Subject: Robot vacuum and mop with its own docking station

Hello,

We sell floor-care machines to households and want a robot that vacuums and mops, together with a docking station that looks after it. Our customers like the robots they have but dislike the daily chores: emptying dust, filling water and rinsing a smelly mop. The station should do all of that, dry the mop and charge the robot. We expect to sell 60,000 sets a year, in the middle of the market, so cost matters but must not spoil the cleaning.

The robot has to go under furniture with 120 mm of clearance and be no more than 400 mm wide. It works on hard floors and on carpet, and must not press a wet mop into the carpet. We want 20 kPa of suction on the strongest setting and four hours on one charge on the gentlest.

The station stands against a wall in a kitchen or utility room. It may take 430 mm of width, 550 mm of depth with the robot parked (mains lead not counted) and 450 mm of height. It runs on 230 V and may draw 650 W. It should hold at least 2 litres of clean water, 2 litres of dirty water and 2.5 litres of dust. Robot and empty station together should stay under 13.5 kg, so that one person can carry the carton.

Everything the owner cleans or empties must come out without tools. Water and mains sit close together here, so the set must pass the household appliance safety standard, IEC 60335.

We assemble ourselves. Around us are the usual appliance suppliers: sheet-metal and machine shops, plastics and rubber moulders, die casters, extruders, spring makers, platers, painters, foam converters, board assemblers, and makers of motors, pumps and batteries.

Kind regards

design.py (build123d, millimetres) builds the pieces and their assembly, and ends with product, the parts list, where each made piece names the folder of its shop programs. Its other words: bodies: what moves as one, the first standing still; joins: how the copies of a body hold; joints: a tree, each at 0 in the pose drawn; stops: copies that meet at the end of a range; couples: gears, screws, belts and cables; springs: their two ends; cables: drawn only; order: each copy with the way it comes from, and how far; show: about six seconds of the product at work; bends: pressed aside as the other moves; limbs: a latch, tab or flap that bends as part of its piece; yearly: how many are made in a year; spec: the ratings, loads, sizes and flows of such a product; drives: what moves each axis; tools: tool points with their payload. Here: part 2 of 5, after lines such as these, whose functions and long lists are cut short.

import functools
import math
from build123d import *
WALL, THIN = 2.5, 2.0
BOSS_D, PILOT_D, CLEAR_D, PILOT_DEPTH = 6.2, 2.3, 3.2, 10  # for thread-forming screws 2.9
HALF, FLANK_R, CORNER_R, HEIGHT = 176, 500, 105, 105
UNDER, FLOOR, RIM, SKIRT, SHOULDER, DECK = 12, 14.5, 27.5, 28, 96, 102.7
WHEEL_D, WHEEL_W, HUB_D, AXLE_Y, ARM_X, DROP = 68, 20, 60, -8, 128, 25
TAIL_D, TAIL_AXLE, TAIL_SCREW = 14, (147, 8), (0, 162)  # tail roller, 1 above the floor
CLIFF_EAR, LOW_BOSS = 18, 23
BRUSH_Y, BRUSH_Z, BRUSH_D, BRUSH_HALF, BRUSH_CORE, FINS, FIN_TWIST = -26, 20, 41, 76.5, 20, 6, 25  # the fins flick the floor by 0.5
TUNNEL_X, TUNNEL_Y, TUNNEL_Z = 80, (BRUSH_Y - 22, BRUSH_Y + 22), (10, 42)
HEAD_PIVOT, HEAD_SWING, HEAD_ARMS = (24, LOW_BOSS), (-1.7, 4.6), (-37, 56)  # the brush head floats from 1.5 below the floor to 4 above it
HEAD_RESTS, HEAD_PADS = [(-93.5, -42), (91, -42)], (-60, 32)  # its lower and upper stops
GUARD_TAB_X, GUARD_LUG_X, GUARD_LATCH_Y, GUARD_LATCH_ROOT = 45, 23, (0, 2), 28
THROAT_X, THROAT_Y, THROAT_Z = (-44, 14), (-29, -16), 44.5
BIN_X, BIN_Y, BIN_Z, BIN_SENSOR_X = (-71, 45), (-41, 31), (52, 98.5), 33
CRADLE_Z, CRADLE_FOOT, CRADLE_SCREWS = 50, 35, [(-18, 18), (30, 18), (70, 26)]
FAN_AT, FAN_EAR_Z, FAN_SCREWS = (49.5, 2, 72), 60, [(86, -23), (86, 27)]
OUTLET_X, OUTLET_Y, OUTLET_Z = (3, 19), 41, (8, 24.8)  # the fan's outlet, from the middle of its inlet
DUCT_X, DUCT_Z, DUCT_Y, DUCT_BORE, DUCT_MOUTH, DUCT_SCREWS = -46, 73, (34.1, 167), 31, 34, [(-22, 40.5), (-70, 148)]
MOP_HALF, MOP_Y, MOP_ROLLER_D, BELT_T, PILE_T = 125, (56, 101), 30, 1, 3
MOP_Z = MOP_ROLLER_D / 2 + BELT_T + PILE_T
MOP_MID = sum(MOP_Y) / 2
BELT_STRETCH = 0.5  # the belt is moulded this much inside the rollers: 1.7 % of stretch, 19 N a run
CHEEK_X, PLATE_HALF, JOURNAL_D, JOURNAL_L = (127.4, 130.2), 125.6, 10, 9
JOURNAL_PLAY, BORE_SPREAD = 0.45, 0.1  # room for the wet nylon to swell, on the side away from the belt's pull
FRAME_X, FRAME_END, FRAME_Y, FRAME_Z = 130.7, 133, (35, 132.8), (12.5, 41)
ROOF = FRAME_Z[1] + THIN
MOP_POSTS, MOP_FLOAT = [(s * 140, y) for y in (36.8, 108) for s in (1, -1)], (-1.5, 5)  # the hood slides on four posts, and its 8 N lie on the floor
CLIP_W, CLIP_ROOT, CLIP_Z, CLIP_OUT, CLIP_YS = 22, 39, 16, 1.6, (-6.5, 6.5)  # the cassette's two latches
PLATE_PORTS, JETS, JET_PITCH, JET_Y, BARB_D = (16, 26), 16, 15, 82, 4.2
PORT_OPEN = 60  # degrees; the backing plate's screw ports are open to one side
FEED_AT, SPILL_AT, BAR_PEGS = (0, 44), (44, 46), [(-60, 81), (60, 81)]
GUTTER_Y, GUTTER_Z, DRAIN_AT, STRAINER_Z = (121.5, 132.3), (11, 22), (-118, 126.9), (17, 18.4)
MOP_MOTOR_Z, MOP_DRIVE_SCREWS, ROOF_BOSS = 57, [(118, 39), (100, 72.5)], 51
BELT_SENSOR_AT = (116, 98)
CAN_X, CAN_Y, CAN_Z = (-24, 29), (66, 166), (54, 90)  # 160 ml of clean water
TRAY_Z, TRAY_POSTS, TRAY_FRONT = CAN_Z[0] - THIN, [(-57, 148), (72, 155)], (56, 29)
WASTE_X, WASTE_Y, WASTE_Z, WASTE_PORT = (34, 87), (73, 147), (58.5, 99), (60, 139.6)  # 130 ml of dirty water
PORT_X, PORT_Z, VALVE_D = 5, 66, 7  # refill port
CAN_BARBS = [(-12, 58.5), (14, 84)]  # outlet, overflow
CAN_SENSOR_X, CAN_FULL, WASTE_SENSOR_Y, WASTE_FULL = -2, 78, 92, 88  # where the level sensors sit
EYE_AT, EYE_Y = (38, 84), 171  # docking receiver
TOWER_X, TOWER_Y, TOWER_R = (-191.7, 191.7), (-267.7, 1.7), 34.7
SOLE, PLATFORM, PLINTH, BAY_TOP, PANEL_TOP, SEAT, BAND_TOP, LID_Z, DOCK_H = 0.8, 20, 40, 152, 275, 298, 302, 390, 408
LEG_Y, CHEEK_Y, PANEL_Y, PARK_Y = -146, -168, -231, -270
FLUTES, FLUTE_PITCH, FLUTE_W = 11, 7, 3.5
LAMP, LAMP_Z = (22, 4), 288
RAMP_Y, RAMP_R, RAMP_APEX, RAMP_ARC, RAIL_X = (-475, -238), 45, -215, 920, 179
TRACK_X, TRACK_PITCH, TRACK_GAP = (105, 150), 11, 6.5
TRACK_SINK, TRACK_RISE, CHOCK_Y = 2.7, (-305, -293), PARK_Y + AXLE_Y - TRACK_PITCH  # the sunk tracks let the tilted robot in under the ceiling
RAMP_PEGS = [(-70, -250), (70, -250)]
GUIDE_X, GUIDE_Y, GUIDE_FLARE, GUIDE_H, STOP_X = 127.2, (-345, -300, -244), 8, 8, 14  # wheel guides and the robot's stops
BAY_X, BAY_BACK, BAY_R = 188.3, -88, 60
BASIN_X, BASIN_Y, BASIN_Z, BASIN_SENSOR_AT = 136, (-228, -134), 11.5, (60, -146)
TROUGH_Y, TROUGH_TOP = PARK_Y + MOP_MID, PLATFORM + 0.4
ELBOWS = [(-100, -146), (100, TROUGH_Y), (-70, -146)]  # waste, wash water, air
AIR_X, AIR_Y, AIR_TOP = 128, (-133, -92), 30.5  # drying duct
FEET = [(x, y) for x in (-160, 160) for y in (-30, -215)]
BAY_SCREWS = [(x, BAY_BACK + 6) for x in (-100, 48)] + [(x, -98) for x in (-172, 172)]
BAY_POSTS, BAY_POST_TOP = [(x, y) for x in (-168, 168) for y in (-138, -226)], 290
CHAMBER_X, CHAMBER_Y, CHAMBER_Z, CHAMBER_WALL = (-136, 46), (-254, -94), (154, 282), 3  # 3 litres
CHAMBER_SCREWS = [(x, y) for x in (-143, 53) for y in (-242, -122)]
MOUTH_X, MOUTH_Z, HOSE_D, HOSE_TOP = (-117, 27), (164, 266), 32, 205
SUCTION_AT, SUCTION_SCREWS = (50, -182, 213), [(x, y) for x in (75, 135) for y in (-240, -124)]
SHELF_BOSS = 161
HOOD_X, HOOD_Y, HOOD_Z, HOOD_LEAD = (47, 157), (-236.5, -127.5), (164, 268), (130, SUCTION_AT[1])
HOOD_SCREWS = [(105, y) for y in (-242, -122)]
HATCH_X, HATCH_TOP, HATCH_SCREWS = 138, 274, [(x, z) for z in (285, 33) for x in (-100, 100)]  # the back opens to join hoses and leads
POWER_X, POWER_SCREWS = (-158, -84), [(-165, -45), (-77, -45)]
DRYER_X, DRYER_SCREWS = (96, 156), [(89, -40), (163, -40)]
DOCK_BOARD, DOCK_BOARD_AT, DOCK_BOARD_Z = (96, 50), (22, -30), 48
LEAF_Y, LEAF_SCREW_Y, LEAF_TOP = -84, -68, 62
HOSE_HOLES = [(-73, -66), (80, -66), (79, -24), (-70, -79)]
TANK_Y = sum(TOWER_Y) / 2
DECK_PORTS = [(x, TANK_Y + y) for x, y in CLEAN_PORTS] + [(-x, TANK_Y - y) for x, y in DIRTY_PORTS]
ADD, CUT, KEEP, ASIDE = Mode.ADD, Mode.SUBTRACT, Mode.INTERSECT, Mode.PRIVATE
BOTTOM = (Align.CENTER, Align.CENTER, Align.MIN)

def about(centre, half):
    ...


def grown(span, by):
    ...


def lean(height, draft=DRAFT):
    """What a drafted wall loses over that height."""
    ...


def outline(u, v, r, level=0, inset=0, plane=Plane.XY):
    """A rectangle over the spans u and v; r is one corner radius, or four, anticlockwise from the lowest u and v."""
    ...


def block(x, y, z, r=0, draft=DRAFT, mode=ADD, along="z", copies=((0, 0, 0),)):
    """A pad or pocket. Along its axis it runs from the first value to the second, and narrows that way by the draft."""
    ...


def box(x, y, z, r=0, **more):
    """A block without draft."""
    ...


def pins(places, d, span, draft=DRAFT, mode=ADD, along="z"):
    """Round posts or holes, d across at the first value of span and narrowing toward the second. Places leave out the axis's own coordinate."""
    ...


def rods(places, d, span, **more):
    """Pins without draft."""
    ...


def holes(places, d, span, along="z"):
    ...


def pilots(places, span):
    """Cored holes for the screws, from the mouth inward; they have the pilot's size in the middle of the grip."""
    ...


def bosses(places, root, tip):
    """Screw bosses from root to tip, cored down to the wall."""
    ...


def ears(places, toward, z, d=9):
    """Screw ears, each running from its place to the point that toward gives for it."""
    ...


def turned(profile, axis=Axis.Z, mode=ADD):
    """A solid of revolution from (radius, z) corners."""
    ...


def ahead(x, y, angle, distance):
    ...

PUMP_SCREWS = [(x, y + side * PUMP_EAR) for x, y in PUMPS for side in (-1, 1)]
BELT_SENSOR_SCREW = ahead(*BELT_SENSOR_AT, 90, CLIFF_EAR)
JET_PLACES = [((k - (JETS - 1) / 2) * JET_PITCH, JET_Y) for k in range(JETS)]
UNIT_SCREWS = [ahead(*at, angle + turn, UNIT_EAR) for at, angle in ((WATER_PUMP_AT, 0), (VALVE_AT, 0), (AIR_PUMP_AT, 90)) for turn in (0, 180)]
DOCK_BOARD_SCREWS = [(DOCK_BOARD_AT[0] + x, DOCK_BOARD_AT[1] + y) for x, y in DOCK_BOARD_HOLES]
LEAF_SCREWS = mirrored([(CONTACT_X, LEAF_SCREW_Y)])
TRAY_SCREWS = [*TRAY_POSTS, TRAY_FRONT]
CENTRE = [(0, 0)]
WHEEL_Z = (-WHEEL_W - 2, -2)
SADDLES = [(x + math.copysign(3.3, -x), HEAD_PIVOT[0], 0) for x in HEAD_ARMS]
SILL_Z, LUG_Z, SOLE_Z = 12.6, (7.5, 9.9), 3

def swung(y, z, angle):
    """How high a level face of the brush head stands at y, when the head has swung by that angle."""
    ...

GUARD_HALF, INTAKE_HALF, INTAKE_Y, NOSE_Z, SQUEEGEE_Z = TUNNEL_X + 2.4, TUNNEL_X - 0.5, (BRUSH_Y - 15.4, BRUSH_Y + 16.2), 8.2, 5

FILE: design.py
def guard_openings():
    """The mouth's upper part, which follows the brush, and the holes under the two tabs."""
    front = TUNNEL_Y[0] - 0.2
    with BuildPart() as mouth:
        loft([outline(about(0, INTAKE_HALF + out), y, 0, z) for out, y, z in ((0, INTAKE_Y, SQUEEGEE_Z), (0.1, about(BRUSH_Y, 19.3), TUNNEL_Z[0]))], ruled=True)
    with BuildPart() as under:
        block(about(0, 4.15), (front - 2.55, front + 0.25), (0, SILL_Z + 0.1), copies=[(x, 0, 0) for x in about(0, GUARD_TAB_X)])
    return mouth.part, under.part


def make_brush_guard():
    """A sledge with a sloping nose and two skids. Its tabs go into the housing's front wall, and its lugs click into the latches behind."""
    top, front, back = TUNNEL_Z[0], TUNNEL_Y[0] - 0.2, TUNNEL_Y[1] + 2.3
    nose, tabs = [(front, top), (front - 5, top - 1), (front - 5, NOSE_Z), (front + 2, SOLE_Z)], [(x, 0, 0) for x in about(0, GUARD_TAB_X)]
    with BuildPart() as part:
        with BuildSketch(Plane.YZ):
            Polygon(*nose, (BRUSH_Y - 8, 0), (BRUSH_Y + 8, 0), (back, SQUEEGEE_Z), (back, top), align=None)
        extrude(amount=GUARD_HALF, both=True)
        block(about(0, GUARD_HALF), (-60, 0), (top, 0), mode=KEEP)
        block(about(0, INTAKE_HALF), (-60, 0), (0, SOLE_Z), mode=CUT)
        block(about(0, INTAKE_HALF), (INTAKE_Y[0], 0), (0, SQUEEGEE_Z), mode=CUT)
        block(about(0, INTAKE_HALF - 2), (back - 3.6, back - 1.7), (top, SQUEEGEE_Z + THIN), mode=CUT)
        block(about(0, 4), (front + 0.1, front + 2), (top - 1, SILL_Z + 1.9), copies=tabs)
        add(guard_openings(), mode=CUT)
        box(about(0, 3.9), (front - 2.4, front + 1), (SILL_Z + 0.1, SILL_Z + 1.9), copies=tabs)
        with BuildSketch(*[Plane.YZ.offset(x) for x in about(0, GUARD_LUG_X)]):
            tip = GUARD_LATCH_Y[0] + 1.5
            Polygon((back, LUG_Z[0]), (tip, LUG_Z[0]), (tip, NOSE_Z), (GUARD_LATCH_Y[0], LUG_Z[1]), (back, LUG_Z[1]), align=None)
        extrude(amount=3, both=True)
        box(about(0, 1), about(BRUSH_Y, 7), (top, BRUSH_Z - 8.1), copies=[(side * (TUNNEL_X + 1.2), 0, 0) for side in (1, -1)])
    return part.part


# The squeegee's section, from the front lower edge of the guard's rear bar: a foot and a lip that reaches the floor
SQUEEGEE = [(7, 0), (-1.4, 0), (-4.8, -SQUEEGEE_Z), (-3.7, -SQUEEGEE_Z), (-1, -1.5), (7, -1.5)]


def make_squeegee():
    with BuildPart() as part:
        with BuildSketch():
            Polygon(*SQUEEGEE, align=None)
        extrude(amount=INTAKE_HALF - 0.3, both=True)
    return part.part


def tube(outer, wall, half):
    with BuildPart() as part:
        rods(CENTRE, outer, about(0, half))
        holes(CENTRE, outer - 2 * wall, about(0, half))
    return part.part


def make_brush_tube():
    return tube(BRUSH_CORE, 2, BRUSH_HALF)


def make_brush_end():
    """Plug, journal and driving tang; z = 0 at the tube's end."""
    with BuildPart() as part:
        turned([(0, 6.7), (4, 6.7), (4, 1.5), (10, 1.5), (10, 0), (7.95, 0), (7.95, -7.4), (7.5, -8), (6.3, -8), (6.1, -0.5), (2.2, -0.5), (2, 4.5), (0, 4.5)])
        block(about(0, 1.5), about(0, 3.5), (6.7, 10.5), 0.5, 1)
    return part.part


SLEEVE_BORE = BRUSH_CORE - 0.5  # stretched over the tube


def make_brush_sleeve():
    """Silicone sleeve with V-shaped fins."""
    with BuildSketch() as section:
        Circle(BRUSH_CORE / 2 + 2)
        with PolarLocations(BRUSH_D / 4 + 5 - 0.01, FINS):
            Rectangle(BRUSH_D / 2 - 10, 1.6)
    half = Solid.extrude_linear_with_rotation(section.face(), (0, 0, 0), (0, 0, BRUSH_HALF), FIN_TWIST)
    with BuildPart() as part:
        add(half)
        mirror(about=Plane.XY)
        holes(CENTRE, SLEEVE_BORE, about(0, BRUSH_HALF))
    return part.part


def make_brush_bearing():
    """Square bush; its flange lies inside the housing's end wall."""
    with BuildPart() as part:
        box(about(0, 10), about(0, 10), (0, 1.2), 5)
        block(about(0, 8), about(0, 8), (1.2, 4.5), 2)
        holes(CENTRE, 8.2, (0, 4.5))
        holes([(x, y) for x in (-5.3, 5.3) for y in (-5.3, 5.3)], 2.6, (1.5, 4.5))
    return part.part


SIDE_HUB_Z, SIDE_ARM, TUFT_Z, TUFT_ROOT, SIDE_SEAT = (4.5, 11.6), 34, 7, 26, 8.4


def tuft_bore(side, reach=1):
    with BuildPart() as part:
        rods([(0, TUFT_Z)], 2.8, (side * TUFT_ROOT, side * (SIDE_ARM + reach)), along="x")
    return part.part


def make_side_brush_hub():
    """A cone with two soft arms, so that it rides up over sills and rug edges. Its web snaps over the button on the shaft."""
    low, top = SIDE_HUB_Z
    with BuildPart() as part:
        turned([(0, low), (5, low), (11, TUFT_Z), (10.9, top), (9.2, top), (9, SIDE_SEAT), (5.6, SIDE_SEAT), (5.4, top), (0, top)])
        for end in about(TUFT_Z, 1.2):
            block(about(0, TUFT_ROOT), about(0, 2.2), (TUFT_Z, end), draft=1)
        for side in (1, -1):
            rods([(0, TUFT_Z)], 5.4, (side * (TUFT_ROOT - 2), side * SIDE_ARM), along="x")
        block(about(0, 2.8), about(0, 2.8), (top, SIDE_SEAT), mode=CUT)
        pins(CENTRE, 6.2, (low, TUFT_Z), mode=CUT)
        holes(CENTRE, 4.2, SIDE_HUB_Z)
        add([tuft_bore(1), tuft_bore(-1)], mode=CUT)
    return part.part


# ---- Bin and air path
def frame(x, y, width, thickness, r):
    """A flat seal round the opening x by y."""
    with BuildPart() as part:
        box(grown(x, width), grown(y, width), (0, thickness), tuple(v + width for v in r) if isinstance(r, tuple) else r + width)
        box(x, y, (0, thickness), r, mode=CUT)
    return part.part


def make_throat_seal():
    """A flared lip that follows the floating head; the suction draws it onto the bin's floor."""
    foot, top = THROAT_Z + 1.2, BIN_Z[0] + 0.5
    with BuildPart() as part:
        box(grown(THROAT_X, 3), grown(THROAT_Y, 3), (THROAT_Z, foot), 4)
        for wall, mode in ((1.2, ADD), (0, CUT)):
            loft([outline(grown(THROAT_X, out + wall), grown(THROAT_Y, out + wall), 1 + out + wall, z) for out, z in ((0, foot), (5, top))], ruled=True, mode=mode)
        box(THROAT_X, THROAT_Y, (THROAT_Z, foot), 1, mode=CUT)
    return part.part


def ring(outer, inner, thickness):
    with BuildPart() as part:
        rods(CENTRE, outer, (0, thickness))
        holes(CENTRE, inner, (0, thickness))
    return part.part


def make_fan_seal():
    return ring(39, 28, 6.2)


def make_exhaust_foam():
    """An open collar that lines the fan's outlet and deadens its whine."""
    return frame(OUTLET_X, OUTLET_Z, 3, 5, 0.5)


CRADLE_TOP, CRADLE_GAP, CRADLE_LEAD = 80, 3, 14


def make_bin_cradle():
    floor, reach = (CRADLE_Z, BIN_Z[0]), lean(BIN_Z[1] - BIN_Z[0])
    with BuildPart() as ribs:  # they slope out to the wall and lead the bin in; two sides hold it up to its seals
        span, wall = (floor[1], CRADLE_TOP), CRADLE_GAP + 1
        block((BIN_X[0] - wall, BIN_X[0] + reach), about(0, 1.1), span, copies=[(0, y, 0) for y in grown(BIN_Y, -14)])
        block(about(0, 1.1), (BIN_Y[0] - wall, BIN_Y[0] + reach), span, copies=[(x, 0, 0) for x in grown(BIN_X, -24)])
        block((BIN_X[1], BIN_X[1] + wall), about(BIN_Y[0] + 9, 1.1), span)
        block(about(0, 1.1), (BIN_Y[1], BIN_Y[1] + wall), span, copies=[(x, 0, 0) for x in (-18, 32)])
        loft([outline(grown(BIN_X, out), grown(BIN_Y, out), 2, z) for out, z in ((-0.5, CRADLE_TOP - CRADLE_LEAD), (CRADLE_GAP, CRADLE_TOP))], mode=CUT)
    with BuildPart() as part:
        block(grown(BIN_X, CRADLE_GAP + THIN), grown(BIN_Y, CRADLE_GAP + THIN), (CRADLE_Z, CRADLE_TOP), 9)
        box((BIN_X[1] - 8, 96), grown(BIN_Y, 2), floor, 4)
        pins(CRADLE_SCREWS, 11.4, (CRADLE_Z, CRADLE_FOOT))
        ears(DUCT_SCREWS[:1], lambda x, y: (x, BIN_Y[1]), floor)
        block(grown(BIN_X, CRADLE_GAP), grown(BIN_Y, CRADLE_GAP), (CRADLE_TOP, floor[1]), 7, mode=CUT)
        add(ribs.part)
        # underneath: keepers over the brush head's pins, its upper stops, and the boss for the water tank's floor
        block(about(0, 1.5), about(0, 3.2), (CRADLE_Z, HEAD_PIVOT[1] + 2.7), copies=SADDLES)
        block(about(0, 4), about(BRUSH_Y, 1), (CRADLE_Z, swung(BRUSH_Y - 1, TUNNEL_Z[1] + THIN, HEAD_SWING[1])), copies=[(x, 0, 0) for x in HEAD_PADS])
        pins([TRAY_FRONT], BOSS_D, (CRADLE_Z, floor[1] - PILOT_DEPTH - THIN))
        pilots([TRAY_FRONT], (floor[1], floor[1] - PILOT_DEPTH))
        pins(CRADLE_SCREWS, 7.6, (floor[1], CRADLE_FOOT + WALL), mode=CUT)
        holes(CRADLE_SCREWS, CLEAR_D, (CRADLE_FOOT, CRADLE_Z))
        bosses(FAN_SCREWS, floor[1], FAN_EAR_Z)
        bosses(DUCT_SCREWS[:1], floor[1], DUCT_Z)
        box(grown(THROAT_X, 9), grown(THROAT_Y, 9), floor, 10, mode=CUT)
        box((FAN_AT[0] - 0.5, FAN_AT[0] + 23), about(FAN_AT[1], 18.6), floor, 2, mode=CUT)
        block(about(BIN_X[1] + 2, 6), (FAN_AT[1] - 28, BIN_Y[1] + 8), (CRADLE_TOP, floor[1]), mode=CUT)
        block(about(DUCT_X, 19.5), about(BIN_Y[1] + 2, 6), (CRADLE_TOP, floor[1]), mode=CUT)
        block(about(BIN_SENSOR_X, 5.1), about(BIN_Y[0] - 3, 4), (CRADLE_TOP, CRADLE_TOP - 8), mode=CUT)
    return part.part


FLAP_D, FLAP_PEGS, THROAT_TOP, PLUG_Z = 25, [ahead(0, 0, 120 * k, 16) for k in range(3)], 81, BIN_Z[1] - 5
FILTER_X, FILTER_Z = (BIN_X[1] - 15.3, BIN_X[1] - 4.9), (BIN_Z[0] + 1.8, PLUG_Z - 0.1)
BIN_MID, BIN_CATCH_Z, BIN_LID_Z = sum(BIN_X) / 2, 86, (100, 102)
GRIP_X, GRIP_Y, GRIP_W = about(BIN_MID, 27), (-12, 22), 12


def bin_ports(reach=2):
    """The air outlet toward the fan, and the emptying port with the holes for its flap's pegs."""
    with BuildPart() as outlet:
        rods([FAN_AT[1:]], 28, (BIN_X[1] - 3, BIN_X[1] + reach), along="x")
    with BuildPart() as port:
        rods([(DUCT_X, DUCT_Z)], FLAP_D - 3, (BIN_Y[1] - 3, BIN_Y[1] + reach), along="y")
        rods([(DUCT_X + aside, DUCT_Z + up) for up, aside in FLAP_PEGS], 2.8, (BIN_Y[1] - 3, BIN_Y[1] + reach), along="y")
    return outlet.part, port.part


def make_dust_bin():
    floor = BIN_Z[0] + 1.8
    with BuildPart() as part:
        block(BIN_X, BIN_Y, BIN_Z[::-1], 6)
        chamfer(part.faces().sort_by(Axis.Z)[0].edges(), 1.6)
        with BuildSketch(Plane.YZ.offset(BIN_MID)):  # the lid's two ramped catches
            for y, out in zip(BIN_Y, (-1, 1)):
                Polygon(*[(y + out * far, BIN_CATCH_Z + up) for far, up in ((-1, 0), (2.1, 0), (2.1, 0.6), (-1, 5))][::out], align=None)
        extrude(amount=5, both=True)
        block(grown(BIN_X, -1.8), grown(BIN_Y, -1.8), (BIN_Z[1], floor), 4.2, mode=CUT)
        block(grown(THROAT_X, 1.8), grown(THROAT_Y, 1.8), (floor, THROAT_TOP), 3)
        block(THROAT_X, THROAT_Y, (BIN_Z[0], THROAT_TOP), 1.2, mode=CUT)
        block((FILTER_X[0] - 2, FILTER_X[0]), about(0, 3.5), (floor, PLUG_Z - 1), copies=[(0, BIN_Y[0] + 4.5, 0), (0, BIN_Y[1] - 4.5, 0)])
        add(bin_ports(), mode=CUT)
    return part.part


def bin_lid_windows(reach=0):
    for y, out in zip(BIN_Y, (-1, 1)):
        with BuildPart() as part:
            box(about(BIN_MID, 5.1), (y + out * 0.8, y + out * (3 + reach)), (BIN_CATCH_Z, BIN_CATCH_Z + 3.6))
        yield part.part


def make_bin_lid():
    """Two latches hold it on its seal and carry the bin; the handle spans its recess."""
    under, top = BIN_LID_Z
    with BuildPart() as part:
        box(grown(BIN_X, 2.6), grown(BIN_Y, 2.6), BIN_LID_Z, 8.6)
        block(grown(BIN_X, -1.9), grown(BIN_Y, -1.9), (under, PLUG_Z), 4.1)
        block(grown(BIN_X, -3.5), grown(BIN_Y, -3.5), (PLUG_Z, under), 2.5, mode=CUT)
        for y, out in zip(BIN_Y, (-1, 1)):
            block(about(BIN_MID, 10), (y + out * 0.9, y + out * 2.6), (under, BIN_CATCH_Z - 4))
        add(list(bin_lid_windows()), mode=CUT)
        block(grown(GRIP_X, 1.8), grown(GRIP_Y, 1.8), (under, top - 18.8), 9.8, 2)
        block(about(BIN_MID, GRIP_W / 2 + 2), grown(GRIP_Y, 5.6), (under, top - WALL - 1.8))
        block(GRIP_X, GRIP_Y, (top, top - 17), 8, 2, CUT)
        block(about(BIN_MID, GRIP_W / 2 + 0.2), grown(GRIP_Y, 4), (top, top - WALL), mode=CUT)
    return part.part


def make_bin_handle():
    """Welded into the lid; two fingers hook under it."""
    with BuildPart() as part:
        box(about(BIN_MID, GRIP_W / 2), grown(GRIP_Y, 3.8), (BIN_LID_Z[1] - WALL, BIN_LID_Z[1]))
        fillet(part.faces().sort_by(Axis.Z)[-1].edges().filter_by(Axis.Y), 1.5)
    return part.part


def make_bin_seal():
    """Under the lid; the bin's rim squeezes it by a quarter."""
    return frame(grown(BIN_X, -1.9), grown(BIN_Y, -1.9), 3, THIN, 4.1)


def make_filter_seal():
    return frame(grown(BIN_Y, -12), grown(FILTER_Z, -5.1), 5, 4, 1)


def make_bin_flap():
    """The fan draws its tongue onto the bin's wall and the dock draws it open; the bead on its rim seals against the duct."""
    with BuildPart() as part:
        turned([(0, 0), (18.5, 0), (18.5, 2.5), (17.9, 2.5), (16.9, 3.7), (16.1, 3.7), (15.1, 2.5), (0, 2.5)])
        add(ring(FLAP_D + 2, FLAP_D, 2.5), mode=CUT)
        box(about(FLAP_D / 2, 2), about(0, 4), (0, 1))  # hinge
        rods(FLAP_PEGS, 3.2, (-1.8, 0))
        pins(FLAP_PEGS, 3.8, (-1.8, -4.3), 18)
    return part.part


DUCT_THROAT = DUCT_Y[1] - 5


def duct_bore(reach=0):
    """The long bore, and the funnel that leads the dock's spigot in."""
    throat = DUCT_BORE / 2 - lean(DUCT_THROAT - DUCT_Y[0])
    with BuildPart() as bore:
        pins([(DUCT_X, DUCT_Z)], DUCT_BORE + 2 * lean(reach), (DUCT_Y[0] - reach, DUCT_THROAT), along="y")
    with BuildPart() as funnel:
        turned([(0, 0), (throat, 0), (DUCT_MOUTH / 2, DUCT_Y[1] - DUCT_THROAT), (DUCT_MOUTH / 2, DUCT_Y[1] - DUCT_THROAT + reach + 1), (0, DUCT_Y[1] - DUCT_THROAT + reach + 1)])
    return bore.part, Plane.ZX.location * Pos(DUCT_Z, DUCT_X, DUCT_THROAT) * funnel.part


def make_dust_duct():
    with BuildPart() as part:
        pins([(DUCT_X, DUCT_Z)], DUCT_BORE + 3.8, DUCT_Y, along="y")
        with Locations(Plane.ZX.location * Pos(DUCT_Z, DUCT_X, DUCT_THROAT - 1)):
            Cone(DUCT_BORE / 2, DUCT_MOUTH / 2 + 1.8, DUCT_Y[1] - DUCT_THROAT + 1, align=BOTTOM)
        ears(DUCT_SCREWS, lambda x, y: ((x + DUCT_X) / 2, y), (DUCT_Z, DUCT_Z + WALL), 8)
        holes(DUCT_SCREWS, CLEAR_D, (DUCT_Z, DUCT_Z + WALL))
        add(duct_bore(), mode=CUT)
    return part.part


# ---- Mop cassette and water
TENON_Y, TENON_Z = about(sum(GUTTER_Y) / 2, 2.5), about(GUTTER_Z[1], 1.5)


def frame_skin():
    with BuildPart() as part:
        for end in (ROOF, FRAME_Z[0]):
            block(about(0, FRAME_END), grown(FRAME_Y, 2.2), (LOW_BOSS, end), 4)
    return part.part


def clip_windows(side, reach=1):
    """The two slits that free a latch in the hood's end wall, and its windows for the cheek's catches."""
    span = sorted((side * (FRAME_X - 0.5), side * (FRAME_END + reach)))
    with BuildPart() as part:
        box(span, about(MOP_MID, 0.6), (FRAME_Z[0], CLIP_ROOT), copies=[(0, y, 0) for y in about(0, CLIP_W / 2 + 0.6)])
        box(span, about(MOP_MID, 2.8), (CLIP_Z - 0.1, CLIP_Z + 4.6), copies=[(0, y, 0) for y in CLIP_YS])
    return part.part


def make_mop_frame():
    """The floating hood that the cassette clips into from below; it carries drive and pumps."""
    low = FRAME_Z[0]
    with BuildPart() as part:
        add(frame_skin())
        ears(MOP_POSTS, lambda x, y: (math.copysign(FRAME_X - 3, x), y + 2), (LOW_BOSS, LOW_BOSS + WALL), 11)
        block(about(0, FRAME_X), FRAME_Y, FRAME_Z, 1, mode=CUT)
        holes(MOP_POSTS, 7.3, (LOW_BOSS, LOW_BOSS + WALL))
        block(about(FRAME_END, 4), about(MOP_Y[0], 7.7), (low, MOP_Z + 7.5), mode=CUT)
        # latches, each with a hook for a fingertip: 10 N outward frees the cassette
        for side in (1, -1):
            add(clip_windows(side), mode=CUT)
            box((side * (FRAME_END - 1), side * (FRAME_END + 8)), about(MOP_MID, 7), (low, low + THIN))
            box((side * (FRAME_END + 6), side * (FRAME_END + 8)), about(MOP_MID, 7), (low - 3, low))
        pins(BAR_PEGS, 2.5, (ROOF, ROOF + THIN))
        holes(JET_PLACES, 1, (FRAME_Z[1], ROOF))
        # the pipe that draws the gutter empty, and the barb through which the clean tank spills onto the belt
        pins([DRAIN_AT], 6, (FRAME_Z[1], GUTTER_Z[0] + 3.5))
        pins([DRAIN_AT, SPILL_AT], BARB_D + 0.2, (ROOF, ROOF + 8))
        pins([DRAIN_AT], 3.3, (GUTTER_Z[0] + 3.5, ROOF - 1), mode=CUT)
        holes([SPILL_AT], 3, (FRAME_Z[1], ROOF - 1))
        holes([DRAIN_AT, SPILL_AT], 2.4, (ROOF - 1, ROOF + 8))
        box(about(BELT_SENSOR_AT[0], 4.2), about(BELT_SENSOR_AT[1], 11.2), (FRAME_Z[1], ROOF), mode=CUT)
        bosses(PUMP_SCREWS + MOP_DRIVE_SCREWS, ROOF, ROOF_BOSS)
        bosses([BELT_SENSOR_SCREW], ROOF, FRAME_Z[1] + LOW_BOSS - UNDER)
    return part.part


CHANNEL_W, CHANNEL_H, CHANNEL_PITCH = 1, 0.6, 3


def make_spray_bar():
    """Its channel forks four times, so that every jet has the same way from the barb and gets the same share."""
    plate, channel, half = (ROOF, ROOF + THIN), (ROOF, ROOF + CHANNEL_H), CHANNEL_W / 2
    with BuildPart() as part:
        box(about(0, JET_PLACES[-1][0] + 3), (JET_Y - CHANNEL_PITCH - 2.5, JET_Y + 3), plate, 2)
        box(about(0, 6 * JET_PITCH + 3), (JET_Y - 3 * CHANNEL_PITCH - 2.5, JET_Y), plate, 2)
        box(about(FEED_AT[0], 4), (FEED_AT[1] - 4, JET_Y), plate, 3)
        pins([FEED_AT], BARB_D, (plate[1], plate[1] + 7))
        for fork in range(4):
            span, y = JET_PITCH * 2**fork, JET_Y - fork * CHANNEL_PITCH
            forks = [((2 * k + 1) * span - JETS * JET_PITCH / 2, 0, 0) for k in range(JETS // 2 ** (fork + 1))]
            box(about(0, span / 2 + half + 0.2), about(y, half), channel, mode=CUT, copies=forks)
            box(about(0, half), (y - CHANNEL_PITCH if fork < 3 else FEED_AT[1], y), channel, mode=CUT, copies=forks)
        pins([FEED_AT], 2.4, (ROOF, plate[1] + 7), mode=CUT)
        holes(BAR_PEGS, 2.6, plate)
    return part.part


def make_left_mop_cheek():
    """One end of the cassette: it bears both rollers and the gutter, and its two ramped catches click into the hood's latch."""
    ports, rollers, inboard = [(MOP_MID, z) for z in PLATE_PORTS], [(y, MOP_Z) for y in grown(MOP_Y, BORE_SPREAD)], CHEEK_X[1] - JOURNAL_L
    with BuildPart() as part:
        box(CHEEK_X, (MOP_Y[0] - 9, GUTTER_Y[1]), (UNDER - WALL - 0.1, FRAME_Z[1] - 0.05), 9, along="x")
        block((CHEEK_X[0], PLATE_HALF), about(MOP_MID, 4.7), grown(PLATE_PORTS, 4.7), 4.5, along="x")
        pins(rollers, JOURNAL_D + 4.6, (CHEEK_X[0], inboard), along="x")
        with BuildSketch(*[Plane.XZ.offset(-MOP_MID - y) for y in CLIP_YS]):
            Polygon((CHEEK_X[1], CLIP_Z), (CHEEK_X[1] + CLIP_OUT, CLIP_Z), (CHEEK_X[1] + CLIP_OUT, CLIP_Z + 0.7), (CHEEK_X[1], CLIP_Z + 4.4), align=None)
        extrude(amount=2.5, both=True)
        pins(rollers, JOURNAL_D + JOURNAL_PLAY, (inboard, CHEEK_X[1]), mode=CUT, along="x")
        holes(ports, CLEAR_D, (PLATE_HALF, CHEEK_X[1]), "x")
        holes(ports, 6.2, (PLATE_HALF + THIN, CHEEK_X[1]), "x")
        box(CHEEK_X, grown(TENON_Y, 0.1), grown(TENON_Z, 0.1), mode=CUT)
    return part.part


def make_right_mop_cheek():
    with BuildPart() as part:
        add(mirror(make_left_mop_cheek(), Plane.YZ, mode=ASIDE))
    return part.part


def make_backing_plate():
    """An extrusion inside the belt that holds both runs flat; z runs along it."""
    high, mouth = MOP_ROLLER_D / 2, 4 * math.tan(math.radians(PORT_OPEN / 2))
    with BuildPart() as part:
        with BuildSketch():
            Rectangle(2, 2 * high)
            with Locations((0, high - 1), (0, 1 - high)):
                Rectangle(22, 2)
            with Locations(*[(0, z - MOP_Z) for z in PLATE_PORTS]):
                Circle(3)
                Circle(PILOT_D / 2, mode=CUT)
                Polygon((0, 0), (4, -mouth), (4, mouth), align=None, mode=CUT)
        extrude(amount=PLATE_HALF, both=True)
    return part.part


ROLLER_HALF, ROLLER_WALL, ROLLER_FLUTES = MOP_HALF + 0.3, 1.5, 24


def make_roller_tube():
    """An extrusion whose flutes drain the water from under the belt and key into it."""
    with BuildPart() as part:
        with BuildSketch():
            Circle(MOP_ROLLER_D / 2)
            Circle(MOP_ROLLER_D / 2 - ROLLER_WALL, mode=CUT)
            with PolarLocations(MOP_ROLLER_D / 2 + 0.5, ROLLER_FLUTES):
                Circle(1, mode=CUT)
        extrude(amount=ROLLER_HALF, both=True)
    return part.part

def make_roller_end():
    """Plug, flange and a journal that stands in a recess; z = 0 at the tube's end."""
    seat, journal = MOP_ROLLER_D / 2 - ROLLER_WALL - 0.05, JOURNAL_D / 2
    tip, root = journal - lean(JOURNAL_L), CHEEK_X[1] - JOURNAL_L - ROLLER_HALF - 0.3
    with BuildPart() as part:
        turned([
            (0, 5), (tip - 0.3, 5), (tip, 4.7), (journal, root), (11.3, root), (11.4, 1.4), (17, 1.4), (17, 0), (seat, 0), (seat, -7.4), (seat - 0.5, -8),
            (11.6, -8), (11.5, root - THIN), (2.9, root - THIN), (2.8, 3), (0, 3),
        ])
    return part.part


def make_roller_drive_end():
    with BuildPart() as part:
        add(make_roller_end())
        block(about(0, 2), about(0, 4.2), (5, 9.4), 0.8, 1)
    return part.part


def loop(inner, outer):
    """A band round both rollers; x runs from roller to roller, z across the belt."""
    with BuildSketch() as sketch:
        SlotCenterToCenter(MOP_Y[1] - MOP_Y[0], 2 * outer)
        SlotCenterToCenter(MOP_Y[1] - MOP_Y[0], 2 * inner, mode=CUT)
    return extrude(sketch.sketch, MOP_HALF, both=True)


def make_mop_belt():
    with BuildPart() as part:
        loop(MOP_ROLLER_D / 2 - BELT_STRETCH, MOP_ROLLER_D / 2 + BELT_T)
    return part.part


BARE = 12


def make_mop_pile():
    with BuildPart() as part:
        loop(MOP_Z - PILE_T, MOP_Z)
        box((-60, MOP_Y[0] - MOP_MID + BARE), about(0, 30), about(0, MOP_HALF), mode=CUT)
    return part.part


def make_mop_shield():
    """Skinned closed-cell foam, as thick as the pile and butted to both its ends, so that the scraper meets no step."""
    with BuildPart() as part:
        loop(MOP_Z - PILE_T, MOP_Z)
        box((MOP_Y[0] - MOP_MID + BARE, 60), about(0, 30), about(0, MOP_HALF), mode=CUT)
    return part.part


def make_gutter():
    half, top = CHEEK_X[0] - 0.15, GUTTER_Z[1] + 2.5
    with BuildPart() as part:
        block(about(0, half), GUTTER_Y, GUTTER_Z[::-1], 1.5)
        box(about(0, half), GUTTER_Y, (GUTTER_Z[1], top), 1.5)
        box(about(0, CHEEK_X[1] - 0.2), TENON_Y, TENON_Z)
        block(about(0, half - 1.6), grown(GUTTER_Y, -1.4), (top, GUTTER_Z[0] + 1.6), 0.5, mode=CUT)
        box(about(0, 60), about(GUTTER_Y[1], 2), (GUTTER_Z[1], top), mode=CUT)  # weir, over which the waste box is pumped out into the dock's basin
    return part.part


def make_strainer():
    """The gutter's false floor: its 1 mm slots keep hair and grit out of the pipe, and it is rinsed with the cassette."""
    y = grown(GUTTER_Y, -1.55)
    with BuildPart() as part:
        box(about(0, CHEEK_X[0] - 1.9), y, STRAINER_Z, 0.5)
        block(about(0, 0.7), about(sum(y) / 2, 1.5), (STRAINER_Z[0], GUTTER_Z[0] + 1.6), copies=[(x, 0, 0) for x in (-110, -38, 38, 122)])
        box(about(0, 0.5), grown(y, -1.4), STRAINER_Z, mode=CUT, copies=[(4 * k, 0, 0) for k in range(-26, 30)])
        holes([DRAIN_AT], 6, STRAINER_Z)
    return part.part


# The scraper's section, from the gutter's front edge at its rim: a clip and a lip
SCRAPER = [(-0.9, -3), (0.05, -3), (0.05, 0), (1.35, 0), (1.35, -3), (2.3, -3), (2.3, 0.9), (-4.6, 4.6), (-5.2, 3.6), (-0.9, 0.6)]
SCRAPER_HALF = MOP_HALF - 0.5


def make_scraper():
    with BuildPart() as part:
        with BuildSketch():
            Polygon(*SCRAPER, align=None)
        extrude(amount=SCRAPER_HALF, both=True)
    return part.part


def can_bores(reach=0):
    """The water tank's two barbs in front, and the seat of its refill valve behind."""
    with BuildPart() as front:
        pins(CAN_BARBS, 2.4 + 2 * lean(reach), (CAN_Y[0] - 8 - reach, CAN_Y[0] + 3), along="y")
    with BuildPart() as rear:
        rods([(PORT_X, PORT_Z)], VALVE_D, (CAN_Y[1] - 3, CAN_Y[1] + reach), along="y")
    return front.part, rear.part


def make_water_tank():
    """Clean water. The upper barb is its vent, and leads an overflow onto the belt and so into the dock's basin."""
    with BuildPart() as part:
        block(CAN_X, CAN_Y, CAN_Z, 6)
        pins(CAN_BARBS, BARB_D + 0.2, (CAN_Y[0] + 1, CAN_Y[0] - 8), along="y")
        block(grown(CAN_X, -THIN), grown(CAN_Y, -THIN), (CAN_Z[0], CAN_Z[1] - THIN), 4, mode=CUT)
        add(can_bores(), mode=CUT)
    return part.part


WASTE_SENSOR_X = WASTE_X[1] + 3.5


def make_water_tank_floor():
    """Bridges the floating hood: the clean tank is welded on, and the waste box stands in its socket, over a spigot that opens the box's valve."""
    z, socket, middle = (TRAY_Z, CAN_Z[0]), WASTE_Z[0] + 5.5, (TRAY_Z + WASTE_Z[0]) / 2
    with BuildPart() as part:
        box(grown(CAN_X, 1.4), grown(CAN_Y, 1.4), (z[0], z[1] + 1), 7.4)
        box((CAN_X[1] - 5, WASTE_X[1] + 2.2), grown(WASTE_Y, 2.2), z, 8.2)
        box((WASTE_X[1], WASTE_SENSOR_X + 8), about(WASTE_SENSOR_Y, 7), z)
        ears(TRAY_SCREWS, lambda x, y: (max(x, CAN_X[0]), max(WASTE_Y[0], min(y, WASTE_Y[1] + 1))), z, 10)
        ears(DUCT_SCREWS[1:], lambda x, y: (x + 14, y), z, 10)
        block(about(TRAY_FRONT[0], 0.8), (TRAY_FRONT[1] + 7, WASTE_Y[0]), (z[1], socket - 3))
        block(grown(WASTE_X, 1.8), grown(WASTE_Y, 1.8), (z[1], socket), 7.8)
        block((WASTE_SENSOR_X - lean(WASTE_FULL - z[1]), WASTE_SENSOR_X + 2.2), about(WASTE_SENSOR_Y, 7), (z[1], WASTE_FULL + 5))
        block((WASTE_SENSOR_X + 1, WASTE_SENSOR_X + 7.5), about(WASTE_SENSOR_Y, 1), (z[1], WASTE_FULL - 8))
        block(WASTE_X, WASTE_Y, (socket, WASTE_Z[0]), 6, mode=CUT)
        block(grown(WASTE_X, -1.2), grown(WASTE_Y, -1.2), (WASTE_Z[0], z[1]), 4.8, mode=CUT)
        box(grown(CAN_X, 0.15), grown(CAN_Y, 0.15), (z[1], z[1] + 1), 6.15, mode=CUT)
        bosses(DUCT_SCREWS[1:], z[1], DUCT_Z)
        pins([WASTE_PORT], BARB_D + 0.1, (z[1], WASTE_Z[0] + 5), 1.5)
        pins([WASTE_PORT], BARB_D + 0.2, (z[0], z[0] - 8))
        for mouth in (z[0] - 8, WASTE_Z[0] + 5):
            pins([WASTE_PORT], 2.4, (mouth, middle), mode=CUT)
        holes(TRAY_SCREWS, CLEAR_D, z)
    return part.part


def make_waste_box():
    """Lifts out under the top lid to be rinsed; it fills and drains through the valve in its floor."""
    with BuildPart() as part:
        block(WASTE_X, WASTE_Y, WASTE_Z[::-1], 6)
        block(grown(WASTE_X, -THIN), grown(WASTE_Y, -THIN), (WASTE_Z[1], WASTE_Z[0] + THIN), 4, mode=CUT)
        holes([WASTE_PORT], VALVE_D, (WASTE_Z[0], WASTE_Z[0] + THIN))
    return part.part


WASTE_VENT = (sum(WASTE_X) / 2, sum(WASTE_Y) / 2)


def make_waste_cap():
    """A rubber lid whose thin skirt plugs the box; it peels off by its tab."""
    top, plug = (WASTE_Z[1], WASTE_Z[1] + THIN), (WASTE_Z[1], WASTE_Z[1] - 4)
    with BuildPart() as part:
        box(WASTE_X, WASTE_Y, top, 6)
        box((WASTE_X[1] - 5, WASTE_X[1] + 6), about(WASTE_VENT[1], 7), top, 3)
        block(grown(WASTE_X, 0.25 - THIN), grown(WASTE_Y, 0.25 - THIN), plug, 4.25, 5)
        block(grown(WASTE_X, -THIN - 1.3), grown(WASTE_Y, -THIN - 1.3), plug[::-1], 2.7, mode=CUT)
        holes([WASTE_VENT], 5.7, top)
    return part.part


TAIL_HALF, TAIL_SPAN, TAIL_KEEL, TAIL_POCKET = 12, (137, 169), 4.5, 9


def tail_bore(side, reach=1):
    with BuildPart() as part:
        rods([TAIL_AXLE], 2.95, (side * (TAIL_POCKET - 1), side * (TAIL_HALF + reach)), along="x")
    return part.part


def make_tail_housing():
    """Bears the roller that lifts the tail onto the ramp and over sills; as a keel it centres the robot in the dock's notch."""
    pocket, knee = about(TAIL_AXLE[0], TAIL_D / 2 + 0.8), TAIL_AXLE[0] + 9
    with BuildPart() as part:
        block(about(0, TAIL_HALF), TAIL_SPAN, (UNDER, TAIL_KEEL), (2, 2, 9, 9))
        with BuildSketch(Plane.YZ):
            Polygon((knee, TAIL_KEEL), (TAIL_SPAN[1], TAIL_KEEL), (TAIL_SPAN[1], UNDER - WALL), align=None)
        extrude(amount=TAIL_HALF, both=True, mode=CUT)
        block(about(0, TAIL_POCKET + 1.5), pocket, (UNDER, FLOOR))
        block(about(0, TAIL_POCKET), pocket, (FLOOR, TAIL_KEEL), mode=CUT)
        block(about(0, 2.2), about(TAIL_SCREW[1] - 1, 3), (UNDER, UNDER - 3.5), 1.5, mode=CUT, copies=[(side * 7.2, 0, 0) for side in (1, -1)])
        pins([TAIL_SCREW], 6.2, (TAIL_KEEL, UNDER - WALL), mode=CUT)
        holes([TAIL_SCREW], CLEAR_D, (UNDER - WALL, UNDER))
        add([tail_bore(1), tail_bore(-1)], mode=CUT)
    return part.part


def make_tail_roller():
    radius, half = TAIL_D / 2, TAIL_POCKET - 0.4
    with BuildPart() as part:
        with BuildSketch(Plane.XZ):
            with BuildLine():
                ThreePointArc((radius - 0.5, -half), (radius, 0), (radius - 0.5, half))
                Polyline((radius - 0.5, half), (4.9, half), (4.7, 1), (3.4, 1), (3.2, half), (1.7, half), (1.6, 0), (1.7, -half), (3.2, -half), (3.4, -1), (4.7, -1), (4.9, -half), (radius - 0.5, -half))
            make_face()
        revolve(axis=Axis.Z)
    return part.part


# ---- Dock
def base_skin(wall=0):
    """The plinth, sunk to the platform and again to the wash basin."""
    with BuildPart() as part:
        block(grown(TOWER_X, 0.4 - wall), grown((RAMP_Y[1], TOWER_Y[1] + 0.4), -wall), (SOLE, PLINTH - wall), (0, 0, TOWER_R + 0.4 - wall, TOWER_R + 0.4 - wall))
        block(about(0, RAIL_X + wall), (-400, BAY_BACK - WALL - 0.5 + wall), (PLINTH, PLATFORM - wall), BAY_R - 5 + wall, mode=CUT)
        block(about(0, BASIN_X + wall), grown(BASIN_Y, wall), (PLATFORM, BASIN_Z - wall), 10 + wall, 2, CUT)
    return part.part


def hatch_pilots(places, reach=1):
    with BuildPart() as part:
        pins(places, PILOT_D + 0.1 + 2 * lean(reach), (TOWER_Y[1] + reach, TOWER_Y[1] - PILOT_DEPTH - 1), along="y")
    return part.part


def make_dock_base():
    under = PLINTH - WALL
    flush = BAY_SCREWS + POWER_SCREWS + DRYER_SCREWS + LEAF_SCREWS
    with BuildPart() as part:
        add(base_skin())
        add(base_skin(WALL), mode=CUT)
        # ribs, feet and bosses underneath
        block(about(0, 1), (-80, 0.6), (under, 12), copies=[(x, 0, 0) for x in (-125, -45, 45, 125)])
        block(about(0, 1), (BASIN_Y[1] + 1, -91), (PLATFORM - WALL, SOLE), copies=[(x, 0, 0) for x in (-40, 40)])
        for feet, root in ((FEET[::2], under), (FEET[1::2], PLATFORM - WALL)):
            pins(feet, 16, (root, 2))
            pins(feet, 11.8, (root + WALL, 4.5), mode=CUT)
        pins(flush, BOSS_D + 0.4, (under, PLINTH - PILOT_DEPTH - THIN))
        pilots(flush, (PLINTH, PLINTH - PILOT_DEPTH))
        bosses(DOCK_BOARD_SCREWS, PLINTH, DOCK_BOARD_Z)
        holes(HOSE_HOLES, 10, (under, PLINTH))
        holes(ELBOWS, 6, (BASIN_Z - WALL, BASIN_Z))
        pins(ELBOWS[1:2], 9, (BASIN_Z, BASIN_Z + 4))  # reaches up into the wash board's trough
        pins(ELBOWS[1:2], 6, (BASIN_Z, BASIN_Z + 4), mode=CUT)
        block(about(0, 2.7), (TOWER_Y[1] - PILOT_DEPTH - 2.5, TOWER_Y[1] - 1), (under, HATCH_SCREWS[2][1] - 2.7), copies=[(x, 0, 0) for x, _ in HATCH_SCREWS[2:]])
        add(hatch_pilots(HATCH_SCREWS[2:]), mode=CUT)
        # tongues with the ramp's pegs
        ears(RAMP_PEGS, lambda x, y: (x, RAMP_Y[1] - 4), (SOLE, SOLE + WALL), 12)
        pins(RAMP_PEGS, 8, (SOLE + WALL, 13))
        pins(RAMP_PEGS, 4.4, (SOLE, 11), mode=CUT)
    return part.part


def ramp_height(y):
    return PLINTH - RAMP_ARC + math.sqrt(RAMP_ARC**2 - (y - RAMP_APEX) ** 2)


def track_height(y):
    risen = min(max((y - TRACK_RISE[0]) / (TRACK_RISE[1] - TRACK_RISE[0]), 0), 1)
    return min(ramp_height(y), PLATFORM - TRACK_SINK * (1 - risen))


def ramp_skin(wall=0):
    """Side rails that fall in an arc, the platform between them, and the two tracks sunk in it."""
    with BuildPart() as part:
        block(grown(TOWER_X, 0.4 - wall), grown((RAMP_Y[0], RAMP_Y[1] - 0.4), -wall), (0, PLINTH), (RAMP_R - wall, RAMP_R - wall, 0, 0))
        rods([(RAMP_APEX, PLINTH - RAMP_ARC)], 2 * (RAMP_ARC - wall), about(0, 200), along="x", mode=KEEP)
        block(about(0, RAIL_X + wall), (-500, -200), (PLINTH, PLATFORM - wall), mode=CUT)
        with BuildSketch(*[Plane.YZ.offset(side * sum(TRACK_X) / 2) for side in (1, -1)]):
            low = PLATFORM - TRACK_SINK - wall
            Polygon((RAMP_Y[0], low), (TRACK_RISE[0], low), (TRACK_RISE[1], PLATFORM - wall), (RAMP_Y[0], PLATFORM - wall), align=None)
        extrude(amount=(TRACK_X[1] - TRACK_X[0]) / 2 + wall, both=True, mode=CUT)
    return part.part


def make_ramp():
    deck = 3
    gaps = [PARK_Y + AXLE_Y + TRACK_PITCH * (k + 0.5) for k in range(-17, 3)]
    with BuildPart() as ribs:
        block(about(0, 1), (RAMP_Y[0], RAMP_Y[1] - 1.5), (PLATFORM, 0), copies=[(x, 0, 0) for x in (-116, -40, 0, 40, 116)])
        block(about(0, RAIL_X), about(0, 1), (PLATFORM, 0), copies=[(0, y, 0) for y in (-278, -335, -392)])
        pins(RAMP_PEGS, 12.4, (PLATFORM, SOLE + WALL))
        add(ramp_skin(1), mode=KEEP)
    with BuildPart() as part:
        add(ramp_skin())
        add(ramp_skin(deck), mode=CUT)
        add(ribs.part)
        pins(RAMP_PEGS, 8.1, (SOLE + WALL, PLATFORM - deck), mode=CUT)
        box(about(0, 6.5), about(RAMP_Y[1], 5), (0, SOLE + WALL), mode=CUT, copies=[(x, 0, 0) for x, _ in RAMP_PEGS])
        # tread grooves with sloping walls, on which nothing catches, and a chock that each wheel drops in behind
        slope = lambda y: math.degrees(math.atan(track_height(y + 0.5) - track_height(y - 0.5)))
        with BuildSketch(*[Plane.YZ.offset(side * sum(TRACK_X) / 2) for side in (1, -1)]):
            with Locations(*[Location((y, track_height(y)), slope(y)) for y in gaps]):
                Polygon((-TRACK_GAP / 2 - 0.8, 0.8), (1.2 - TRACK_GAP / 2, -1.2), (TRACK_GAP / 2 - 1.2, -1.2), (TRACK_GAP / 2 + 0.8, 0.8), align=None)
        extrude(amount=(TRACK_X[1] - TRACK_X[0]) / 2, both=True, mode=CUT)
        block(about(0, WHEEL_W / 2), about(CHOCK_Y, 2.2), (PLATFORM, PLATFORM + 1.2), draft=20, copies=[(side * (ARM_X + sum(WHEEL_Z) / 2), 0, 0) for side in (1, -1)])
        # flared guides bear on the mop's flanges and then on the wheels, and bring the robot in straight
        edge = list(zip((GUIDE_X + GUIDE_FLARE, GUIDE_X, GUIDE_X), GUIDE_Y))
        with BuildSketch(Plane.XY.offset(PLATFORM - TRACK_SINK - 1.3)):
            for side in (1, -1):
                Polygon(*[(side * x, y) for x, y in edge[::-1] + [(x + 2.6, y) for x, y in edge]][::side], align=None)
        extrude(amount=GUIDE_H + TRACK_SINK + 1.3, dir=(0, 0, 1), taper=1)
    return part.part


def make_wash_board():
    """Lies in the basin. Water wells up in its trough, into the pile, and runs over the rim; the belt scrubs itself on the rib along the trough, and the slots strain the water."""
    plate, y, rim = (BASIN_Z + 2, BASIN_Z + 4), grown(BASIN_Y, -1), (BASIN_Z + 4, TROUGH_TOP)
    with BuildPart() as part:
        box(about(0, BASIN_X - 1), y, plate, 9)
        box(about(0, 1), grown(y, -14), (BASIN_Z, plate[0]), copies=[(x, 0, 0) for x in (-120, -60, 0, 60, 120)])
        block(about(0, MOP_HALF - 1), about(TROUGH_Y, 13.1), rim, 4, 3)
        block(about(0, MOP_HALF - 2.9), about(TROUGH_Y, 11.2), rim[::-1], 2.1, 3, CUT)
        block((10 - MOP_HALF, ELBOWS[1][0] - 9), about(TROUGH_Y, 1.1), rim, draft=3)
        holes(ELBOWS[1:2], 9.1, plate)
        box(about(0, 1.2), about(BASIN_Y[1] - 16, 9), plate, mode=CUT, copies=[(8 * k, 0, 0) for k in range(-14, 15)])
    return part.part


def air_skin(wall=0):
    """A flat duct behind the basin, with a riser to the dryer and a funnelled notch for the robot's keel."""
    knee, end, half = PARK_Y + TAIL_AXLE[0] + 10 + wall, PARK_Y + TAIL_SPAN[1] + 3 + wall, TAIL_HALF + 0.5 + wall
    with BuildPart() as notch:
        with BuildSketch(Plane.XY.offset(PLATFORM)):
            edge = [(half + 12, AIR_Y[0] - 1), (half, AIR_Y[0] + 14 + 0.4 * wall), (half, end)]
            Polygon(*edge, *[(-x, y) for x, y in edge[::-1]], align=None)
        extrude(amount=AIR_TOP - PLATFORM, taper=-1)
        with BuildSketch(Plane.YZ):
            Polygon((knee, PLATFORM), (end + 1, PLATFORM), (end + 1, AIR_TOP - wall), (knee, PLATFORM + 3.5 - wall), align=None)
        extrude(amount=30, both=True, mode=CUT)
    with BuildPart() as part:
        block(about(0, AIR_X - wall), grown(AIR_Y, -wall), (PLATFORM, AIR_TOP - wall), 3 - wall)
        block(grown(SNOUT_X, -wall), grown((SNOUT_Y, AIR_Y[1]), -wall), (PLATFORM, PLINTH), 3 - wall)
        add(notch.part, mode=CUT)
    return part.part


def make_air_duct():
    """Spreads the dryer's air along the whole belt."""
    with BuildPart() as part:
        add(air_skin())
        add(air_skin(1.6), mode=CUT)
        block(about(0, 1.8), about(AIR_Y[0], 3), (PLATFORM, PLATFORM + 3.5), mode=CUT, copies=[(side * (32 + 14 * k), 0, 0) for side in (1, -1) for k in range(7)])
    return part.part


def bay_skin(wall=0):
    with BuildPart() as part:
        front = TOWER_R - 3.4 - wall
        block(about(0, BAY_X - wall), grown((TOWER_Y[0] + 3.4, BAY_BACK), -wall), (PLINTH, BAY_TOP - wall), (front, front, BAY_R - wall, BAY_R - wall))
    return part.part


BAY_PORTS = [((DUCT_X, PLATFORM + DUCT_Z), HOSE_D), ((PORT_X, PLATFORM + PORT_Z), 8), ((EYE_AT[0], PLATFORM + EYE_AT[1]), 8)]
SNOUT_X, SNOUT_Y, SNOUT_H = (98, AIR_X), -103, 12


def bay_ports(reach=1):
    with BuildPart() as part:
        for place, d in BAY_PORTS:
            rods([place], d, (BAY_BACK - 5, BAY_BACK + reach), along="y")
    return part.part


def make_bay():
    """Back wall, cheeks and ceiling of the robot's bay; the ceiling is the shelf for bag, motor and pumps."""
    with BuildPart() as part:
        add(bay_skin())
        ears(BAY_SCREWS, lambda x, y: (x, y - 8) if abs(x) < 120 else (0.93 * x, y - 10), (PLINTH, PLINTH + WALL))
        pins(BAY_POSTS, 18, (BAY_TOP, BAY_POST_TOP - PILOT_DEPTH))
        add(bay_skin(WALL), mode=CUT)
        block(about(0, 200), (-300, CHEEK_Y), (PLINTH, BAY_TOP - WALL), mode=CUT)
        pins(BAY_POSTS, 14, (BAY_TOP - WALL, BAY_POST_TOP - PILOT_DEPTH - WALL), mode=CUT)
        bosses(BAY_POSTS, BAY_POST_TOP - PILOT_DEPTH, BAY_POST_TOP)
        # ribs on the shelf against the suction and the motor's weight, and the stops that the robot backs onto
        block(about(0, 1), grown(CHAMBER_Y, -5), (BAY_TOP, MOUTH_Z[0]), copies=[(x, 0, 0) for x in (-100, -64, -27, 10)])
        block(about(0, 1), grown(CHAMBER_Y, -5), (BAY_TOP, SHELF_BOSS - 2), copies=[(x, 0, 0) for x, _ in SUCTION_SCREWS[::2]])
        stop = PARK_Y + HALF - 0.13 - lean(BAY_TOP - WALL - PLATFORM - SKIRT)
        block(about(0, 1.5), (stop, BAY_BACK - 1.5), (BAY_TOP - WALL, LEAF_TOP + 8), copies=[(side * STOP_X, 0, 0) for side in (1, -1)])
        bosses(CHAMBER_SCREWS + SUCTION_SCREWS + UNIT_SCREWS, BAY_TOP, SHELF_BOSS)
        bosses(HOOD_SCREWS, BAY_TOP, HOOD_Z[0])
        box(about(HOOD_SCREWS[0][0], 22), (-300, -249), (BAY_TOP - WALL, BAY_TOP), 6, mode=CUT)  # a finger goes up here, behind the front panel
        holes(BAY_SCREWS, CLEAR_D, (PLINTH, PLINTH + WALL))
        add(bay_ports(), mode=CUT)
        notch = (BAY_BACK - 6, BAY_BACK + 1)
        block(about(0, 6.5), notch, (PLINTH, LEAF_TOP + 2), mode=CUT, copies=[(x, 0, 0) for x, _ in LEAF_SCREWS])
        block(grown(SNOUT_X, 1), notch, (PLINTH, PLINTH + SNOUT_H + 1), mode=CUT)
    return part.part


def tower_skin(wall=0):
    with BuildPart() as part:
        block(grown(TOWER_X, -wall), grown(TOWER_Y, -wall), (PLINTH, SEAT - wall if wall else BAND_TOP), TOWER_R - wall)
    return part.part


INLET_AT, SPIGOT_TOP = (sum(POWER_X) / 2, 62), SEAT + 10


def tower_ports(reach=1):
    """The lamp's slot in front, and the pilots for the rear cover."""
    with BuildPart() as front:
        box(about(0, LAMP[0] / 2), (TOWER_Y[0] - reach, TOWER_Y[0] + 6.5), about(LAMP_Z, LAMP[1] / 2), 1.5, along="y")
    return front.part, hatch_pilots(HATCH_SCREWS[:2], reach)


def make_rear_cover():
    """With the exhaust slots, the dryer's inlet and the hole for the mains plug; x across, y up from the plinth, z inward."""
    up, plate = lambda span: [z - PLINTH for z in span], (-WALL, 0)
    with BuildPart() as part:
        block(about(0, HATCH_X + 6), up((HATCH_SCREWS[2][1] - 6, HATCH_SCREWS[0][1] + 6)), plate[::-1], 6)
        block(about(0, 0.8), up((80, HATCH_TOP - 4)), (0, 4), copies=[(x, 0, 0) for x in about(0, HATCH_X - 4)])
        box(about(0, 1.5), up((190, 240)), plate, 1, mode=CUT, copies=[(58 + 7 * k, 0, 0) for k in range(11)])
        box(about(0, 1.5), up((70, 110)), plate, 1, mode=CUT, copies=[(93 + 7 * k, 0, 0) for k in range(6)])
        box(about(INLET_AT[0], 14.5), up(about(INLET_AT[1], 10.5)), plate, 3, mode=CUT)
        holes([(x, z - PLINTH) for x, z in HATCH_SCREWS], CLEAR_D, plate)
    return part.part


def hood_skin(wall=0):
    with BuildPart() as part:
        block((HOOD_X[0] - 2 * wall, HOOD_X[1] - wall), grown(HOOD_Y, -wall), (HOOD_Z[0], HOOD_Z[1] - wall))
        fillet(part.faces().sort_by(Axis.Z)[-1].edges().filter_by(Axis.X), 40 - wall)
    return part.part


def make_motor_hood():
    """Keeps drips and spray off the mains motor, whose air leaves under its rim; a collar stands round the lead."""
    with BuildPart() as part:
        add(hood_skin())
        ears(HOOD_SCREWS, lambda x, y: (x, max(HOOD_Y[0], min(y, HOOD_Y[1]))), (HOOD_Z[0], HOOD_Z[0] + WALL))
        pins([HOOD_LEAD], 11.5, (HOOD_Z[1], HOOD_Z[1] + 3))
        add(hood_skin(THIN), mode=CUT)
        pins([HOOD_LEAD], 8, (HOOD_Z[1] - THIN - 1, HOOD_Z[1] + 3), mode=CUT)
        holes(HOOD_SCREWS, CLEAR_D, (HOOD_Z[0], HOOD_Z[0] + WALL))
    return part.part


def make_tower():
    deck = SEAT - WALL
    with BuildPart() as flutes:
        block(about(0, TOWER_X[1] + 1 - lean(BAY_TOP - PLINTH)), about(0, FLUTE_W / 2 + 0.7), (BAY_TOP, PANEL_TOP), copies=[(0, LEG_Y - 7 - k * FLUTE_PITCH, 0) for k in range(FLUTES)])
    with BuildPart() as part:
        add(tower_skin())
        add(flutes.part)
        add(tower_skin(WALL), mode=CUT)
        block(about(0, 220), (-300, LEG_Y), (PLINTH, BAY_TOP), mode=CUT)
        block(about(0, 220), (-300, PANEL_Y + 1.5), (BAY_TOP, PANEL_TOP), mode=CUT)
        block(about(0, HATCH_X), about(TOWER_Y[1], 10), (PLINTH, HATCH_TOP), mode=CUT)
        # the tanks' seat, with screw wells and spigots
        seat = lean(BAND_TOP - PLINTH) + 2.3
        block(grown(TOWER_X, -seat), grown(TOWER_Y, -seat), (BAND_TOP, SEAT), TOWER_R - seat, mode=CUT)
        block(about(0, 1.2), about(TANK_Y, 120), (SEAT, BAND_TOP))
        pins([(0, TANK_Y)], 4.6, (SEAT, SPIGOT_TOP))
        block(about(0, 0.9), about(TANK_Y, 130.6), (deck, deck - 9), copies=[(x, 0, 0) for x in (-128, -82, -36, 36, 82, 128)])
        block(about(0, 2.7), (TOWER_Y[1] - PILOT_DEPTH - 2.5, TOWER_Y[1] - 4), (deck, HATCH_SCREWS[0][1] - 2.7), copies=[(x, 0, 0) for x, _ in HATCH_SCREWS[:2]])
        pins(BAY_POSTS, 12, (deck, BAY_POST_TOP))
        pins(BAY_POSTS, 7.6, (SEAT, BAY_POST_TOP + WALL), mode=CUT)
        holes(BAY_POSTS, CLEAR_D, (BAY_POST_TOP, SEAT))
        pins(DECK_PORTS, 8.1, (SEAT, SPIGOT_TOP))
        pins(DECK_PORTS, 5.6, (deck, deck - 12))
        for mouth in (deck - 12, SPIGOT_TOP):
            pins(DECK_PORTS, 3.6, (mouth, (deck - 12 + SPIGOT_TOP) / 2), mode=CUT)
        add(tower_ports(), mode=CUT)
    return part.part


def tilted(y, z):
    """Where a wall that faces -y and stands at y on the chamber's rim has got to at that height."""
    return y + lean(z - CHAMBER_Z[0])


PANEL_SEAT, PANEL_REACH = CHAMBER_Y[0] - 2.25, CHAMBER_Y[0] + 4.5  # the rim squeezes the foam by a quarter
